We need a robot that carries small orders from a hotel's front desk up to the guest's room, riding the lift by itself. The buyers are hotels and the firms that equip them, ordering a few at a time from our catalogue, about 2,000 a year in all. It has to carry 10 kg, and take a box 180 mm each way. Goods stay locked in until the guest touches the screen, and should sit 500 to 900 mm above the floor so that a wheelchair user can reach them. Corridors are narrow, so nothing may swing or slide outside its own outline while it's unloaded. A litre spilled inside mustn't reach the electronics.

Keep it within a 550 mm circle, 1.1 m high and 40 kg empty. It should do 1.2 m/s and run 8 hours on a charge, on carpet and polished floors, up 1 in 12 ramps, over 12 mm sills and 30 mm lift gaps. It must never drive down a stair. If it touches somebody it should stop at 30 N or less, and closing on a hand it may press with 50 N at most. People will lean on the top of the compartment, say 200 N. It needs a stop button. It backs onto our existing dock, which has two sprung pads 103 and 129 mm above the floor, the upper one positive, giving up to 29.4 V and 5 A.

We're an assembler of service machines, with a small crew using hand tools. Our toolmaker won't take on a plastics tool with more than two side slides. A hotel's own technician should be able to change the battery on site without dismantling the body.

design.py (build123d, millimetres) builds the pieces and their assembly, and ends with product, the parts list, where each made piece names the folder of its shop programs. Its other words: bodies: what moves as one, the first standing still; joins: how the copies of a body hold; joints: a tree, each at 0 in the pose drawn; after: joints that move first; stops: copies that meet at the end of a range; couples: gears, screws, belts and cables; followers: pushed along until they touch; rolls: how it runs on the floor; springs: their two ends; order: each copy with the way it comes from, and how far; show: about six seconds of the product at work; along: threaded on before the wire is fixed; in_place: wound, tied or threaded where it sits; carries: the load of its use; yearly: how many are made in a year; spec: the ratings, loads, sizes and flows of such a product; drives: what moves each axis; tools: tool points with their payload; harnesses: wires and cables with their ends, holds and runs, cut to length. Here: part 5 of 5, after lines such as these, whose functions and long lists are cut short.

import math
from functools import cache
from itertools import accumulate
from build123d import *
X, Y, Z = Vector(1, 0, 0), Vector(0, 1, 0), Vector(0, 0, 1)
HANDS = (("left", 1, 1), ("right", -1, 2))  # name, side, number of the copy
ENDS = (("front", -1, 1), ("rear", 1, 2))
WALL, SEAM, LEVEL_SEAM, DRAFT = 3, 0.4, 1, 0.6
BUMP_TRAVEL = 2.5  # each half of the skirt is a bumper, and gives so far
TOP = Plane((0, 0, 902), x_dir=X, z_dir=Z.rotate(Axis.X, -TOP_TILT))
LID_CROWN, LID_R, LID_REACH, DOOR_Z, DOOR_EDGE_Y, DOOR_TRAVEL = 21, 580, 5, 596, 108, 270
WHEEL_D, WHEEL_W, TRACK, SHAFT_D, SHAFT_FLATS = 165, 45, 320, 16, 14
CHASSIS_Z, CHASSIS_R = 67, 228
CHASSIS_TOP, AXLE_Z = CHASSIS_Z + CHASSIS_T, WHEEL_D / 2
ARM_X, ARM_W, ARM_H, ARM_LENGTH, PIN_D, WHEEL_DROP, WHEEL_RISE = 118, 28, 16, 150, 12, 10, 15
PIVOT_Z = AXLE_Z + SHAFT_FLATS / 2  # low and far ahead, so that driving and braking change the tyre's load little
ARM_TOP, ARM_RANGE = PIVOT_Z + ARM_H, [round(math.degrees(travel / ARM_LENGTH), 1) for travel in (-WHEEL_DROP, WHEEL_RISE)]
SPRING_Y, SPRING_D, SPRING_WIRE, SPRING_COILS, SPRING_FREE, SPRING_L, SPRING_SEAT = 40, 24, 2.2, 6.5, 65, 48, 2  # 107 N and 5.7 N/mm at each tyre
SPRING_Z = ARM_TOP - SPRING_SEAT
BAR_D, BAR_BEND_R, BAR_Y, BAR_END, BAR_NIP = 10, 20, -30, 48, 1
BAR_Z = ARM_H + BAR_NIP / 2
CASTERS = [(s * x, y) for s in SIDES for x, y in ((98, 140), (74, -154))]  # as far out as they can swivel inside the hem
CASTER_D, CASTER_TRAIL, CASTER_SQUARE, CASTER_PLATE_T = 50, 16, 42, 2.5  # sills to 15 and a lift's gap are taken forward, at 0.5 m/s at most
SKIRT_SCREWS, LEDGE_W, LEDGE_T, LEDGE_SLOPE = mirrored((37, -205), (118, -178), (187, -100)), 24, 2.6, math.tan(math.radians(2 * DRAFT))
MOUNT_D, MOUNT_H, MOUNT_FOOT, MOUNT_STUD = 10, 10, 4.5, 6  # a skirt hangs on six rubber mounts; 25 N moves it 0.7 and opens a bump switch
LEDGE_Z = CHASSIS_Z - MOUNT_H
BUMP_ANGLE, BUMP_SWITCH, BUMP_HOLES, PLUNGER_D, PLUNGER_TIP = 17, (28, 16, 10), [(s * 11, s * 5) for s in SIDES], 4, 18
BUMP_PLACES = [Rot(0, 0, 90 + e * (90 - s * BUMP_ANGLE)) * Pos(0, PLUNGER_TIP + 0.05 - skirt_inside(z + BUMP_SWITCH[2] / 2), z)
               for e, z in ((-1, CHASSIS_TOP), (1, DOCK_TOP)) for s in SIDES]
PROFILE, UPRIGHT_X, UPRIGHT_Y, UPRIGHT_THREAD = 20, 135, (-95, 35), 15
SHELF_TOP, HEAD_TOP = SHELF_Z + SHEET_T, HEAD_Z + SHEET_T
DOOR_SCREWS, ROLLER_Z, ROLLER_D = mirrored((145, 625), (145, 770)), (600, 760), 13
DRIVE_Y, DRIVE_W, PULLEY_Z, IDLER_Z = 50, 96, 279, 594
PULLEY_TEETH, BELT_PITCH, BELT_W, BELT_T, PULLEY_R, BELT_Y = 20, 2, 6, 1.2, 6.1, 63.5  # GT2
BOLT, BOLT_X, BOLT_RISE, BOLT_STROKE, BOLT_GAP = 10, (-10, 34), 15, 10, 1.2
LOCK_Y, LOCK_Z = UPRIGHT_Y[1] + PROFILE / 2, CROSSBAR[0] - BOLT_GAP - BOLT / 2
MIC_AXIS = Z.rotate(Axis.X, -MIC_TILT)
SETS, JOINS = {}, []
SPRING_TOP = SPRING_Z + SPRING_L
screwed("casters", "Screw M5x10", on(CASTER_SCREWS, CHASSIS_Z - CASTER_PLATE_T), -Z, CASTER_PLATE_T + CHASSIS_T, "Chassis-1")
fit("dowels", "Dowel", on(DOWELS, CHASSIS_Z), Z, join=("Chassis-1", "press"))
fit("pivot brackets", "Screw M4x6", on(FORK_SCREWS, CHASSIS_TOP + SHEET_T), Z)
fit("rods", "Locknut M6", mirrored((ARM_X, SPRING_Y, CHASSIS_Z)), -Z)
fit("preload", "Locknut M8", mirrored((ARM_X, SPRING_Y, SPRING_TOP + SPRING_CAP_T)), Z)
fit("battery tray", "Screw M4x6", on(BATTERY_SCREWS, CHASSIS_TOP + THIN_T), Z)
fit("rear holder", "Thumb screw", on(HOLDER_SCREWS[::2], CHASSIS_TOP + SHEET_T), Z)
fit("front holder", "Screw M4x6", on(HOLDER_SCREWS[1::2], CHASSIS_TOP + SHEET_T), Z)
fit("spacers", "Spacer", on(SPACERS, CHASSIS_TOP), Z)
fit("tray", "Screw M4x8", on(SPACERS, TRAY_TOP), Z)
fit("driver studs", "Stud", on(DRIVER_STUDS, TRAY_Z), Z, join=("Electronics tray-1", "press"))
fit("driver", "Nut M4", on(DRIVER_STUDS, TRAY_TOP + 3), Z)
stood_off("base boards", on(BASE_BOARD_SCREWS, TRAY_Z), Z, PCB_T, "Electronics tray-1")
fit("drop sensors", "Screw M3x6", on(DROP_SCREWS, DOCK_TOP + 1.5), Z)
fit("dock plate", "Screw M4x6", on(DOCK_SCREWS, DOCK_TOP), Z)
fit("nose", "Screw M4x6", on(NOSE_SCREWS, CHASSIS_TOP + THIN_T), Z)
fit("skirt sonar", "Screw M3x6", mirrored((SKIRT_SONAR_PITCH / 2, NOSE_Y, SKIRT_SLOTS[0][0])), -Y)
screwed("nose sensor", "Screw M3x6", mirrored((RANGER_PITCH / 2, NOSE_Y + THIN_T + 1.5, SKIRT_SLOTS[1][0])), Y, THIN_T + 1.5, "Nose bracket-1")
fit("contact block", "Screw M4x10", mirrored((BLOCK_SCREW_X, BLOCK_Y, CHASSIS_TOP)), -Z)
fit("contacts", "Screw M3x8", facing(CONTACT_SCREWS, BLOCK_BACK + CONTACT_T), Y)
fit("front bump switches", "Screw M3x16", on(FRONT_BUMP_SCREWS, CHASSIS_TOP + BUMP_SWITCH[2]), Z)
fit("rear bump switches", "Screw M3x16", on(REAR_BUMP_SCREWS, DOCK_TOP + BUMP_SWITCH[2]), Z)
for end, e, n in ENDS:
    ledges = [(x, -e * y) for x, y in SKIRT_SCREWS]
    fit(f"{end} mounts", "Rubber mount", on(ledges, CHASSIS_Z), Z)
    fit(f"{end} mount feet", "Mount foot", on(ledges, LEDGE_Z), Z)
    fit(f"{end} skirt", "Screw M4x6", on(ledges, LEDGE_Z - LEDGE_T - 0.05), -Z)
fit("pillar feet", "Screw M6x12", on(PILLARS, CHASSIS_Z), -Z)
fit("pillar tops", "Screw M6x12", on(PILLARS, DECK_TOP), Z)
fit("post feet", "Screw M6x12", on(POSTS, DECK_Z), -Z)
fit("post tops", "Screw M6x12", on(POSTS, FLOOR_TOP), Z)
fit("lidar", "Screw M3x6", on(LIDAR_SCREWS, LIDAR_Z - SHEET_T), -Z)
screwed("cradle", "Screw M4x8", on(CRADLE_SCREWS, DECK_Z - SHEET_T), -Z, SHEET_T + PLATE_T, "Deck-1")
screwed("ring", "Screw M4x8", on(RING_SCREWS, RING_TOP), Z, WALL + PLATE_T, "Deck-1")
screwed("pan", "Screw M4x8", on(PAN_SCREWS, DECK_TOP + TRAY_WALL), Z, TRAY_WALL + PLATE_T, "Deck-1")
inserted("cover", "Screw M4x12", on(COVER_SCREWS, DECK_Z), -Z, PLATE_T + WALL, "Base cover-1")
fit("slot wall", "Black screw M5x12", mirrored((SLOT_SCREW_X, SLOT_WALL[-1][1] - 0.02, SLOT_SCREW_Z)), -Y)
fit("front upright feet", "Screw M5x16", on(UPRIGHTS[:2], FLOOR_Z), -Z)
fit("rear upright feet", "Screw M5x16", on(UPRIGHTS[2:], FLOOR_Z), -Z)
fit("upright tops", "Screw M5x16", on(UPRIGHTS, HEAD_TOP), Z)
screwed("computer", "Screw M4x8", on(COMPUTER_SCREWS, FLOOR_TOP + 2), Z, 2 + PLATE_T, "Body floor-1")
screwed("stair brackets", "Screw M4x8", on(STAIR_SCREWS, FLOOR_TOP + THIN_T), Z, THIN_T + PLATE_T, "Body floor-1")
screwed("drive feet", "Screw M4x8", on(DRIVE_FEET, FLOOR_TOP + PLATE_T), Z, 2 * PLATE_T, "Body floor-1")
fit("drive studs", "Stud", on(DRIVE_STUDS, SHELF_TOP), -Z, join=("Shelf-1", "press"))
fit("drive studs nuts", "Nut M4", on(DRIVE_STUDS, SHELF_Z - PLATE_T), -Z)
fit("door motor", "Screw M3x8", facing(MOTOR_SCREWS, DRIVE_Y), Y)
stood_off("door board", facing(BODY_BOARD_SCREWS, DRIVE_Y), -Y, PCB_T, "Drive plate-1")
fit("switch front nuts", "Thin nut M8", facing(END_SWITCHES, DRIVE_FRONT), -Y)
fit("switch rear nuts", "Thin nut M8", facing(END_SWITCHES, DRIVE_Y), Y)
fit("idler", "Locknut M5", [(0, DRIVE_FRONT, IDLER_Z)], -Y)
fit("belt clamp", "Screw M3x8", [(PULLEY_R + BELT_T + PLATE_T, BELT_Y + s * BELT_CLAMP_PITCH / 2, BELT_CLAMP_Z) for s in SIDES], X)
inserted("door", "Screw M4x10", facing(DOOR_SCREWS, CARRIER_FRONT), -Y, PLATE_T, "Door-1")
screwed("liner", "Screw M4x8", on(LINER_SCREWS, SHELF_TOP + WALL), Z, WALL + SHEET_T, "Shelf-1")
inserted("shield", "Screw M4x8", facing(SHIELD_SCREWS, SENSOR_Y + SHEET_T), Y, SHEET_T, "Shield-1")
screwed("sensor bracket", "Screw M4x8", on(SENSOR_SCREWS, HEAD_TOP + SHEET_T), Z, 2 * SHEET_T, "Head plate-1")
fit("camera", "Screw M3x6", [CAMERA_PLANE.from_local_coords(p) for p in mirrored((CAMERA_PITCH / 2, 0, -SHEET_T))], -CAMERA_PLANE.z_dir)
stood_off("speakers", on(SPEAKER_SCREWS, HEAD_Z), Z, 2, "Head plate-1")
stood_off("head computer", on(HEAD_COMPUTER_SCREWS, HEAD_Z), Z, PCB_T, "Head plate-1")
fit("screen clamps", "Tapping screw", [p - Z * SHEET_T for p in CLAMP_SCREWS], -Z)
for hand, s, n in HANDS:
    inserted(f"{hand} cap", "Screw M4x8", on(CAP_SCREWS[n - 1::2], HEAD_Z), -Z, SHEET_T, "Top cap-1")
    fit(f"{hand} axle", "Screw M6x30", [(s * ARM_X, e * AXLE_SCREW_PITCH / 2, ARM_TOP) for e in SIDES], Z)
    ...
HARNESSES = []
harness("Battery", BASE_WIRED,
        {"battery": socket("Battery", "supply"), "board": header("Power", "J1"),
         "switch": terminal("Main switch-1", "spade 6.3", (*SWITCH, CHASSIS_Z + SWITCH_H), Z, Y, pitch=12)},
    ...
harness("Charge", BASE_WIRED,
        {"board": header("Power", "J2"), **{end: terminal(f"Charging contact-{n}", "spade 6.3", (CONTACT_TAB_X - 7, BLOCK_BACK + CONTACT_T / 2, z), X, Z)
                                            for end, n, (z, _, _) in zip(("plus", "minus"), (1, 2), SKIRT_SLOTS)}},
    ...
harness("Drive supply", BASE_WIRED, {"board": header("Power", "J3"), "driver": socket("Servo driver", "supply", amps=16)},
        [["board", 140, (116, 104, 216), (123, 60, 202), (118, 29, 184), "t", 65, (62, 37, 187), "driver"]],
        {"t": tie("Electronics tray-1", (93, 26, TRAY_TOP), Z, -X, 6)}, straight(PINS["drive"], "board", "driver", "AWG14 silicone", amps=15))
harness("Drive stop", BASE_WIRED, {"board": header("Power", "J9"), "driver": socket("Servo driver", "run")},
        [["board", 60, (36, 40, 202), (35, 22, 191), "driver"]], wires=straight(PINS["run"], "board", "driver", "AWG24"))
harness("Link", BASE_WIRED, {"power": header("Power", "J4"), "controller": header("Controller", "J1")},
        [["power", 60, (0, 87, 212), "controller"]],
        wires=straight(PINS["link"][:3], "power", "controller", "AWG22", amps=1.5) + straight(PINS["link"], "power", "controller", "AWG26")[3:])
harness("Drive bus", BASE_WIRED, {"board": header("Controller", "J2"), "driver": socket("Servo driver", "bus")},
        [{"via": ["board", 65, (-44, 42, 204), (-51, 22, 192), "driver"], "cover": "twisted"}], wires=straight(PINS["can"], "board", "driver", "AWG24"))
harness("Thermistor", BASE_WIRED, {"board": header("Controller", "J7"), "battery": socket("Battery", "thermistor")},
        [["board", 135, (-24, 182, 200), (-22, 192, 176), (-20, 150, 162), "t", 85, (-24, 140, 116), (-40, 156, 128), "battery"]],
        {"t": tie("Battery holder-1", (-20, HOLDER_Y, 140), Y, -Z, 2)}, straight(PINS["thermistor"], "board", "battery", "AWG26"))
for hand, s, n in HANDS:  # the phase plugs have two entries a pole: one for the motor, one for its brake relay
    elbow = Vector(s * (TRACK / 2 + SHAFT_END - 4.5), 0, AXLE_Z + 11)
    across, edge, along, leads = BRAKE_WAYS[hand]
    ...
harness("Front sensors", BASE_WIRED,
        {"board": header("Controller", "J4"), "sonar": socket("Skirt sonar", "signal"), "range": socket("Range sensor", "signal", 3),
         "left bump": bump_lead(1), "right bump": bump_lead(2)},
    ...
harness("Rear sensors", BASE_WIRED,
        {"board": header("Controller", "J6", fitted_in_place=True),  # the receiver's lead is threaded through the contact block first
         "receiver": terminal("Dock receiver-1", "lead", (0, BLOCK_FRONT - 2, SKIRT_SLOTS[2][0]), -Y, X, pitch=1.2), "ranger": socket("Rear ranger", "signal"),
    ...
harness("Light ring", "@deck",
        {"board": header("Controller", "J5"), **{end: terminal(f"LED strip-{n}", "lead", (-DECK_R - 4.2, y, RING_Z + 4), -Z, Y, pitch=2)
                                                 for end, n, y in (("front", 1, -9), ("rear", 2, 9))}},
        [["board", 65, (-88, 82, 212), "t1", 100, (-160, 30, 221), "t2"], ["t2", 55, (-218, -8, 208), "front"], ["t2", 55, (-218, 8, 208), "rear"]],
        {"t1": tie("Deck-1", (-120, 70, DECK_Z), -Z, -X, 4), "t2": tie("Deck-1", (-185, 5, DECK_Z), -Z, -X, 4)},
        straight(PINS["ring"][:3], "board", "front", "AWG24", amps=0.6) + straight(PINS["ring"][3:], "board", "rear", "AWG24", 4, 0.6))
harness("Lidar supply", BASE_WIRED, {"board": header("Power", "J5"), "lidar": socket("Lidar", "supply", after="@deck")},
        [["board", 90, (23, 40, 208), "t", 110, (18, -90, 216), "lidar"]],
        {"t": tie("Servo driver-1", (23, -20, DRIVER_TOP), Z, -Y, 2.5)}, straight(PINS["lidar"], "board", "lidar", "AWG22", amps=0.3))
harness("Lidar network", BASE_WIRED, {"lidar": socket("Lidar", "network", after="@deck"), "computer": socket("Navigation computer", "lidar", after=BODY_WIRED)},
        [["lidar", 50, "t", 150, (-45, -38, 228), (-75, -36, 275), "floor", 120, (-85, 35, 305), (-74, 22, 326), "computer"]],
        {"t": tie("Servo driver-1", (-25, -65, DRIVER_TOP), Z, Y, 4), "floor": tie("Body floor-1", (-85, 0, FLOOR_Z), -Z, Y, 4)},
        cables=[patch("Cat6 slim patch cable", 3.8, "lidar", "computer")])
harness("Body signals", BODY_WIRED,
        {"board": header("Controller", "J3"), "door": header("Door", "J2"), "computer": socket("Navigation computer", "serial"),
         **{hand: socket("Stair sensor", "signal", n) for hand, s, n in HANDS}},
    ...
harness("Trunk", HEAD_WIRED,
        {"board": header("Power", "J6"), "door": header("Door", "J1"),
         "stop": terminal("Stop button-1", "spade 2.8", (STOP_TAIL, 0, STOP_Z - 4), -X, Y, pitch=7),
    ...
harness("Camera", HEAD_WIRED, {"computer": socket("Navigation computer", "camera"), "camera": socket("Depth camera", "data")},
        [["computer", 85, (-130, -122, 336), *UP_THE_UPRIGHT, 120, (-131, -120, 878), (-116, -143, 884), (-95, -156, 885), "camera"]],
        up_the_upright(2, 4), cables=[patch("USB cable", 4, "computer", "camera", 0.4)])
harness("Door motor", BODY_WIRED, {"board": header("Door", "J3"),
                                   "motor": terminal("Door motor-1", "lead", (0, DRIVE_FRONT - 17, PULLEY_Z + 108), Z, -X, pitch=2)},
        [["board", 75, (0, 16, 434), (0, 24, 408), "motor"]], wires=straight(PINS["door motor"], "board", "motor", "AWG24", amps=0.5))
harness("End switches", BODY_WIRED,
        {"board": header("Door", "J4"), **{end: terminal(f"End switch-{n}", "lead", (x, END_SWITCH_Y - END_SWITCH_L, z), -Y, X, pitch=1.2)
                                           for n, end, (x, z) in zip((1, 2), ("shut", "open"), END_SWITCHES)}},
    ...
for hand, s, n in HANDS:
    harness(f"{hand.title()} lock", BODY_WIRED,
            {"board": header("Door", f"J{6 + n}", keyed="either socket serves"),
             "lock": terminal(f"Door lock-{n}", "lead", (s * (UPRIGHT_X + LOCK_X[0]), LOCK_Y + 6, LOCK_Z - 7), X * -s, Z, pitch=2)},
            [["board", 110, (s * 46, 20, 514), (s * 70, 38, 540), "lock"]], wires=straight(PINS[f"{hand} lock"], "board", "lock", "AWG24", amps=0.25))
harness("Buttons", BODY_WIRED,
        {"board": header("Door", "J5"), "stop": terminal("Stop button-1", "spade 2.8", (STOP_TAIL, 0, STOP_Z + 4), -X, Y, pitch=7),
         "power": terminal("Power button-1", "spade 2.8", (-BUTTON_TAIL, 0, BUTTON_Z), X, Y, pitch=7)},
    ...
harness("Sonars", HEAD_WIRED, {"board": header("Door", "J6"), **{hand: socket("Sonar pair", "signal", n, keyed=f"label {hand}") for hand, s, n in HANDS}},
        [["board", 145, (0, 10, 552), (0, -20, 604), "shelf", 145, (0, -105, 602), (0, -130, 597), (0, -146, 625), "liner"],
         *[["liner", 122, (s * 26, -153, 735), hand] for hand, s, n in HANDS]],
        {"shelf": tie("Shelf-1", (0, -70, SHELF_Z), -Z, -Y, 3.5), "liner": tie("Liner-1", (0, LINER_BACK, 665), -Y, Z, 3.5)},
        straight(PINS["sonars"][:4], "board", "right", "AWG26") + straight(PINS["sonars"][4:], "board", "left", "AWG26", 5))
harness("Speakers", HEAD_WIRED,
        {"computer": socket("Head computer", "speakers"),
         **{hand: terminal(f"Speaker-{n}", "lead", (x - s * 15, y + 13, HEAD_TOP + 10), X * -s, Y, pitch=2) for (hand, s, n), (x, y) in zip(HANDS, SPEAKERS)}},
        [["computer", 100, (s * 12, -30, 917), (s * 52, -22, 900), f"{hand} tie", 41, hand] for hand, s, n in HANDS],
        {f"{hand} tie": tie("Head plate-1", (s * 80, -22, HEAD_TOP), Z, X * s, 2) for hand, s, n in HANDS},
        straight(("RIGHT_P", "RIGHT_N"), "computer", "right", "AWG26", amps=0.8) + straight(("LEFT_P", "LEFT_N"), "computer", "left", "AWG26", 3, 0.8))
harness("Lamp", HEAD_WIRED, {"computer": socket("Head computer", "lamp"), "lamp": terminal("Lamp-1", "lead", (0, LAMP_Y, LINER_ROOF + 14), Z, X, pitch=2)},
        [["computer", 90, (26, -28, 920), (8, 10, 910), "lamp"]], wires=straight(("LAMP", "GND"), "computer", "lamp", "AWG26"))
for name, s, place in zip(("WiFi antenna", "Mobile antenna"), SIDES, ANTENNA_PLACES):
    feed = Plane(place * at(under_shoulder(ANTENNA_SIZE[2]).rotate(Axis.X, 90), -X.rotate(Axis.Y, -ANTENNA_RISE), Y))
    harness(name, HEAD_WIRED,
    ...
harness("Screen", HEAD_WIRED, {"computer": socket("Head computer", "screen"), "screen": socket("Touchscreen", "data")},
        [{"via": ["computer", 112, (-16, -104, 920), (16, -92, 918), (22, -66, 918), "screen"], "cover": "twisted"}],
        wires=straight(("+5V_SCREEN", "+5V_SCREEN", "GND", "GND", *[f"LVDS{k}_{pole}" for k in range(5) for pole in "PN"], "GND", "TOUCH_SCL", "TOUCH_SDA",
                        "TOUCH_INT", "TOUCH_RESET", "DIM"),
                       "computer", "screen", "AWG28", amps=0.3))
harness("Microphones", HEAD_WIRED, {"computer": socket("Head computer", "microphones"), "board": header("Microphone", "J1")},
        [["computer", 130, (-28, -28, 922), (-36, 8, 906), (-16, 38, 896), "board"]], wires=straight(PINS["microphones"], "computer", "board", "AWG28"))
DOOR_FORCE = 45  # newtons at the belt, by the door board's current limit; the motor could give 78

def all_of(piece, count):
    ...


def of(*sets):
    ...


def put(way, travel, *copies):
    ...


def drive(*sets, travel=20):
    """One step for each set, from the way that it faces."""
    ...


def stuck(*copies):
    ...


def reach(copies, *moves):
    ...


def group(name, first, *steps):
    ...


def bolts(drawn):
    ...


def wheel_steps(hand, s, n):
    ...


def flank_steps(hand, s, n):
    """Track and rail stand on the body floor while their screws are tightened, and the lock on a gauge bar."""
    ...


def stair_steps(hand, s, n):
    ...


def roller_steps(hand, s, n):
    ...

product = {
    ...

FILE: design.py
    "joins": [
        *JOINS,
        ["Main switch-1", "Chassis-1", "snap"], ["Idler clip-1", "Idler pin-1", "snap"], ["Lamp-1", "Liner-1", "snap"], ["Slot plug-1", "Skirt-1", "press"],
        *[[grommet, "Body floor-1", "snap"] for grommet in all_of("Grommet", 2)],
        ["Slit window-1", "Shield-1", "glue"], ["Door lining-1", "Door-1", "glue"], ["Cargo tray-1", "Liner-1", "rests"],
        ["Tray grid-1", "Cargo tray-1", "rests"],
        ["Left cheek-1", "Rear shell-1", "glue"], ["Right cheek-1", "Rear shell-1", "glue"],
        *[join for n in (1, 2) for join in ([f"Buffer-{n}", "Chassis-1", "glue"], [f"Buffer-{n + 2}", f"Spring cap-{n}", "glue"])],
        # The rest are self-adhesive or on double-sided tape, and peel off; a flank strip sticks to rear shell and cheek too
        ["Battery pad-1", "Battery tray-1", "glue"], ["Crescent-1", "Rear shell-1", "glue"],
        ["WiFi antenna-1", "Top cap-1", "glue"], ["Mobile antenna-1", "Top cap-1", "glue"],
        ["Stop strip-1", "Front shell-1", "glue"], ["Flank strip-1", "Front shell-1", "glue"],
        ["Sill felt-1", "Rear shell-1", "glue"], ["Edge foam-1", "Liner-1", "glue"],
        ["Screen gasket-1", "Top cap-1", "glue"], ["Touchscreen-1", "Screen gasket-1", "glue"],
        ["Microphone gasket-1", "Top cap-1", "glue"], ["Microphone board-1", "Microphone gasket-1", "glue"],
        *[join for n in (1, 2) for join in ([f"LED strip-{n}", f"Light ring-{n}", "glue"],
                                            [f"End pad-{n}", "Body floor-1", "glue"], [f"End pad-{n + 2}", "Shelf-1", "glue"])],
    ],
    "joints": [  # a wheel rises 15 mm over a sill, and drops 10 where the floor falls away
        *[{"name": f"{hand} suspension", "type": "hinge", "on": "frame", "moves": f"{hand} arm", "at": [s * ARM_X, -ARM_LENGTH, PIVOT_Z], "axis": X,
           "range": ARM_RANGE} for hand, s, n in HANDS],
        *[{"name": f"{hand} wheel", "type": "hinge", "on": f"{hand} arm", "moves": f"{hand} wheel", "at": [s * TRACK / 2, 0, AXLE_Z], "axis": X}
          for hand, s, n in HANDS],
        *[{"name": f"caster swivel {n}", "type": "hinge", "on": "frame", "moves": f"caster fork {n}", "at": [x, y, CHASSIS_Z - 10], "axis": Z}
          for n, (x, y) in enumerate(CASTERS, 1)],
        *[{"name": f"caster wheels {n}", "type": "hinge", "on": f"caster fork {n}", "moves": f"caster wheels {n}", "at": [x, y + CASTER_TRAIL, CASTER_D / 2],
           "axis": X}
          for n, (x, y) in enumerate(CASTERS, 1)],
        {"name": "door", "type": "slide", "on": "frame", "moves": "door", "at": [0, UPRIGHT_Y[1], sum(ROLLER_Z) / 2], "axis": -Z, "range": [0, DOOR_TRAVEL],
         "after": bolts(BOLT_STROKE)},
        *[{"name": f"{hand} bolt", "type": "slide", "on": "frame", "moves": f"{hand} bolt", "at": [s * UPRIGHT_X, LOCK_Y + BOLT_RISE, LOCK_Z], "axis": X * -s,
           "range": [0, BOLT_STROKE]} for hand, s, n in HANDS],
        # The rubber mounts give every way, and centre the skirt again; only the straight push is listed
        *[{"name": f"{end} bumper", "type": "slide", "on": "frame", "moves": f"{end} bumper", "at": [0, -e * SKIRT_SCREWS[0][1], LEDGE_Z + MOUNT_FOOT],
           "axis": Y * -e, "range": [0, BUMP_TRAVEL]} for end, e, n in ENDS],
        *[{"name": f"plunger {n}", "type": "slide", "on": "frame", "moves": f"plunger {n}", "at": place.position + Z * (BUMP_SWITCH[2] / 2),
           "axis": Plane(place).y_dir, "range": [0, 3]} for n, place in enumerate(BUMP_PLACES, 1)],
        {"name": "door pulley", "type": "hinge", "on": "frame", "moves": "door pulley", "at": [0, BELT_Y, PULLEY_Z], "axis": Y},
        {"name": "idler", "type": "hinge", "on": "frame", "moves": "idler", "at": [0, BELT_Y, IDLER_Z], "axis": Y},
    ],
    "stops": [
        *[{"joint": f"{hand} suspension", "at": end, "between": [f"Swing arm-{n}", f"Buffer-{n + k}"]} for hand, s, n in HANDS
          for end, k in zip(ARM_RANGE, (0, 2))],
        {"joint": "door", "at": 0, "between": ["Door carrier-1", "End pad-3"]},
        {"joint": "door", "at": DOOR_TRAVEL, "between": ["Door carrier-1", "End pad-1"]},
        *[{"joint": f"{end} bumper", "at": BUMP_TRAVEL, "between": [f"Skirt-{n}", "Chassis-1"]} for end, e, n in ENDS],
    ],
    "followers": [{"joint": f"plunger {n}", "between": [f"Bump plunger-{n}", f"Skirt-{(n + 1) // 2}"], "toward": -1} for n in range(1, 5)],
    "couples": [  # the door is clamped to one strand, and the belt runs with it; the belt is drawn standing on the frame
        {"follows": "door pulley", "drive": "door", "ratio": 360 / (PULLEY_TEETH * BELT_PITCH), "between": ["Drive pulley-1", "Belt clamp-1"],
         "belt": "Door belt-1"},
        {"follows": "idler", "drive": "door pulley", "between": ["Idler-1", "Drive pulley-1"], "belt": "Door belt-1"},
    ],
    "springs": [
        *[{"copy": f"Spring-{n}", "from": [f"{hand} arm", [s * ARM_X, SPRING_Y, SPRING_Z]], "to": ["frame", [s * ARM_X, SPRING_Y, SPRING_TOP]]}
          for hand, s, n in HANDS],
        {"copy": "Torsion bar-1", **{tip: [f"{hand} arm", [s * ARM_X, BAR_END - ARM_LENGTH, PIVOT_Z + BAR_Z]]
                                     for tip, (hand, s, n) in zip(("from", "to"), HANDS)}},
    ],
    # It steers, and turns on the spot, by running the wheels at different speeds; only the straight run is listed
    "rolls": {"along": -Y, "wheels": [[f"{hand} wheel", f"Tyre-{n}"] for hand, s, n in HANDS] + [[f"caster wheels {n}", f"Caster wheels-{n}"]
                                                                                                 for n in range(1, 5)]},
    "drives": [  # the servos brake and hold the wheels; without power, relays short the windings, and the robot can only be pushed slowly
        *[{"joint": f"{hand} wheel", "by": [f"Hub stator-{n}", f"Hub rotor-{n}"], "rated": 5, "peak": 12, "speed": 830} for hand, s, n in HANDS],  # 1.2 m/s
        {"joint": "door", "by": ["Door motor-1", "Door motor shaft-1"], "rated": DOOR_FORCE, "peak": DOOR_FORCE, "speed": 87,
         "brake": True},  # it has no brake: the worm locks itself
        *[{"joint": f"{hand} bolt", "by": [f"Door lock-{n}", f"Lock bolt-{n}"], "rated": 3, "peak": 3, "speed": 100} for hand, s, n in HANDS],
    ],
    "tools": [{"on": "Liner-1", "at": [0, -15, SHELF_TOP + WALL], "payload_kg": 10}],
    "carries": [{"on": ["Liner-1"], "newtons": 100}],
    "spec": {"size": [490, 490, 975], "grams": 35000, "volts": 25.2, "watts": 70, "run_hours": 8,
             "work": [{"drive": "door", "by": "motor", "out": "door", "travel": DOOR_TRAVEL, "newtons": 20, "rated": DOOR_FORCE}]},

    "harnesses": HARNESSES,
    "order": [
        {"put": ["Chassis-1"]}, *drive("casters nuts", "dowels"),
        *[put(-Z, 30, f"Caster plate-{n}", f"Caster fork-{n}", f"Caster wheels-{n}") for n in range(1, 5)], *drive("casters"),
        put(Z, 30, *all_of("Pivot bracket", 2)), *drive("pivot brackets"), put(Z, 30, *all_of("Spring rod", 2)), *drive("rods"),
        put(Z, 140, "Buffer-1", "Buffer-2"),
        put(-Z, 35, "Main switch-1"), *[put(-Z, 20, *unit) for unit in zip(of("front mounts", "rear mounts"), of("front mount feet", "rear mount feet"))],
        *[put(Z, 20, f"Bump switch-{n}", f"Bump plunger-{n}") for n in (1, 2)], *drive("front bump switches"),
        group("nose", ["Nose bracket-1"], *drive("nose sensor nuts"), put(Y, 20, "Range sensor-3"), *drive("nose sensor"), put(Y, 30, "Skirt sonar-1"),
              *drive("skirt sonar")),
        put(Z, 30, "@nose"), *drive("nose"),
        group("contacts", ["Contact block-1"], put(Y, 30, *all_of("Charging contact", 2), "Dock receiver-1", "Rear ranger-1"), *drive("contacts")),
        group("dock plate", ["Dock plate-1"], put(Z, 20, "Range sensor-1", "Range sensor-2"), *drive("drop sensors"),
              *[put(Z, 20, f"Bump switch-{n}", f"Bump plunger-{n}") for n in (3, 4)], *drive("rear bump switches"),
              put(Z, 30, "@contacts"), *drive("contact block"), *stuck("Dock plate-1")),
        put(Z, 30, "@dock plate"), *drive("dock plate"),
        *[step for hand in HANDS for step in wheel_steps(*hand)],
        put(Z, 30, "Torsion bar-1"), put(Z, 30, *all_of("Bar clamp", 2)), *drive("left bar clamp", "right bar clamp", travel=30),
        put(Z, 100, *all_of("Spring", 2)),
        *[step for n in (1, 2) for step in (group(f"spring cap {n}", [f"Spring cap-{n}"], put(-Z, 10, f"Buffer-{n + 2}")), put(Z, 70, f"@spring cap {n}"))],
        *drive("preload"),
        put(Z, 140, "Battery tray-1"), *drive("battery tray"), put(Z, 140, "Battery pad-1"), put(Z, 140, "Battery-1"),
        put(Z, 140, *all_of("Battery holder", 2)),
        *drive("front holder", "rear holder", "spacers"), *stuck("Chassis-1", *all_of("Battery holder", 2), *all_of("Swing arm", 2)),
        group("electronics", ["Electronics tray-1"], put(-Z, 20, *of("driver studs")), *drive("base boards standoffs"), put(Z, 20, "Servo driver-1"),
              *drive("driver"), *stuck("Electronics tray-1", "Servo driver-1")),
        put(Z, 50, "@electronics"), *drive("tray"), put(Z, 20, "Power board-1", "Controller board-1"), *drive("base boards"),
        group("lidar", ["Lidar cradle-1"], put(Z, 30, "Lidar-1"), *drive("lidar")),
        *[group(f"ring {n}", [f"Light ring-{n}"], put(-Z, 20, f"LED strip-{n}")) for n in (1, 2)],
        group("cover", ["Base cover-1"], *drive("cover inserts")),
        group("deck", ["Deck-1"], *drive("cradle nuts", "ring nuts", "pan nuts"), put(-Z, 20, *all_of("Pillar", 4)), *drive("pillar tops"),
              put(Z, 20, *all_of("Post", 6)), *drive("post feet"),  # a straight edge on their flats lines up the two that carry the slot's wall
              put(Z, 100, "@ring 1"), put(Z, 100, "@ring 2"), *drive("ring"),
              put(-Y, 240, "@cover"), *drive("cover", "slot wall"), put(-Z, 90, "@lidar"), *drive("cradle"), *stuck("Deck-1")),
        put(Z, 160, "@deck"), *drive("pillar feet"), put(Z, 80, "Drip pan-1"), *drive("pan"),
        group("door drive", ["Drive plate-1"], *drive("door board standoffs"), put(-Y, 30, "Door motor-1", "Door motor shaft-1"), *drive("door motor"),
              put(Y, 25, "Drive pulley-1"), put(Z, 10, "Set screw-1"), put(Y, 20, "Idler pin-1"), *drive("idler"),
              put(Y, 30, *all_of("End switch", 2)), *drive("switch front nuts", "switch rear nuts", travel=50),
              put(-Y, 20, "Door board-1"), *drive("door board"), *stuck("Drive plate-1")),
        group("frame", ["Body floor-1"], *drive("computer nuts", "drive feet nuts", "stair brackets nuts"),
              put(Z, 20, *all_of("Grommet", 2), "End pad-1", "End pad-2", "Upright-3", "Upright-4"), *drive("rear upright feet"),
              *[step for hand in HANDS for step in flank_steps(*hand)], put(Z, 20, "Upright-1", "Upright-2"), *drive("front upright feet"),
              put(Z, 70, "@door drive"), reach(of("drive feet"), Z * 20, -Y * 280),
              *[step for hand in HANDS for step in stair_steps(*hand)], *drive("stair brackets"), *stuck("Body floor-1", "Left rail-1", *all_of("Upright", 4))),
        put(Z, 70, "@frame"), *[put(Z, 20, screw) for screw in of("post tops")], put(Z, 30, "Navigation computer-1"), *drive("computer"),
        group("carrier", ["Door carrier-1"], *[step for hand in HANDS for step in roller_steps(*hand)], *drive("left rollers nuts", "right rollers nuts")),
        group("door", ["Door-1"], *drive("door inserts"), put(-Y, 60, "Door lining-1"), put(-Y, 30, "@carrier"), *drive("door")),
        put(Z, 340, "@door"), reach(["Idler-1"], Y * 15, Z * 340), put(-X, 15, "Idler clip-1"),
        {"put": ["Door belt-1"], "in_place": "wound"},  # an endless belt, slipped over both wheels and tensioned by sliding the idler's pin up
        reach(["Belt clamp-1"], -X * 3, Y * 14, -Z * 40, -X * 200), *drive("belt clamp"),
        group("liner", ["Liner-1"], reach(["Lamp-1"], -Z * 30, Y * 130), reach(["Edge foam-1"], -Z * 20, Y * 50)),
        group("shelf", ["Shelf-1"], *drive("liner nuts"), put(Z, 20, *of("drive studs")), put(-Z, 20, "End pad-3", "End pad-4"),
              put(Z, 30, "@liner"), *drive("liner", travel=280), reach(["Cargo tray-1"], Z * 5, Y * 250),
              reach(["Tray grid-1"], Z * 65, Y * 250), *stuck("Shelf-1", "Liner-1")),
        put(Z, 300, *of("left shelf nuts", "right shelf nuts")), put(Z, 310, "@shelf"),
        *[reach(of(f"{hand} shelf"), X * (-15 * s), -Z * 40, -Y * 250) for hand, s, n in HANDS], reach(of("drive studs nuts"), -Z * 25, -Y * 250),
        group("head plate", ["Head plate-1"], *drive("sensor bracket nuts", "speakers standoffs", "head computer standoffs"),
              put(Z, 20, "Head computer-1", *all_of("Speaker", 2)), *drive("speakers", "head computer"), *stuck("Head plate-1")),
        put(Z, 40, "@head plate"), *drive("upright tops"),
        group("sensors", ["Sensor bracket-1"], put(-Y, 20, "Depth camera-1", *all_of("Sonar pair", 2)), *drive("camera", "left sonar", "right sonar")),
        group("shield", ["Shield-1"], *drive("shield inserts"), put(Y, 20, "Slit window-1"), put(Y, 120, "@sensors"), *drive("shield")),
        put(-Y, 80, "@shield"), *drive("sensor bracket"),
        group("cap", ["Top cap-1"], *drive("left cap inserts", "right cap inserts"), put(-TOP.z_dir, 30, "Screen gasket-1"),
              put(-TOP.z_dir, 30, "Touchscreen-1", "Display-1"),
              put(-Z, 30, *all_of("Screen clamp", 2)), *drive("screen clamps"), put(-MIC_AXIS, 30, "Microphone gasket-1"),
              put(-MIC_AXIS, 30, "Microphone board-1"), reach(["WiFi antenna-1", "Mobile antenna-1"], (Y - Z) * 15, -Z * 100)),
        put(Z, 130, "@cap"), *[reach(of(f"{hand} cap"), -Z * 80, X * (80 * s)) for hand, s, n in HANDS],
        group("front skirt", ["Skirt-1"], put(Y, 20, "Slot plug-1")),
        put(-Y, 250, "@front skirt"), put(Y, 250, "Skirt-2"), *drive("front skirt", "rear skirt"),
        group("back", ["Rear shell-1"], put(-Y, 30, "Sill felt-1"), put(Z, 30, "Left cheek-1", "Right cheek-1")),
        put(-Y, 250, "Front shell-1"), put(Y, 250, "@back"), *drive("left seam", "right seam"),
        put(X, 20, "Stop strip-1"), put(-X, 20, "Flank strip-1"), put(Y, 20, "Crescent-1"),
    ],
    "show": [
        {"light": True, "seconds": 0.3},
        {"move": {"roll": 250}, "seconds": 0.8, "steady": True},
        {"move": {"roll": 320, "left suspension": 4, "right suspension": 4}, "seconds": 0.25, "steady": True},
        {"move": {"roll": 390, "left suspension": 0, "right suspension": 0}, "seconds": 0.25, "steady": True},
        {"move": {"roll": 600}, "seconds": 0.7, "steady": True},
        {"move": bolts(BOLT_STROKE), "seconds": 0.15},
        {"move": {"door": DOOR_TRAVEL}, "seconds": 1.7},
        {"move": {"door": 0}, "seconds": 1.7},
        {"move": bolts(0), "seconds": 0.15},
        {"move": {"roll": 0}, "seconds": 1.5},
    ],
}
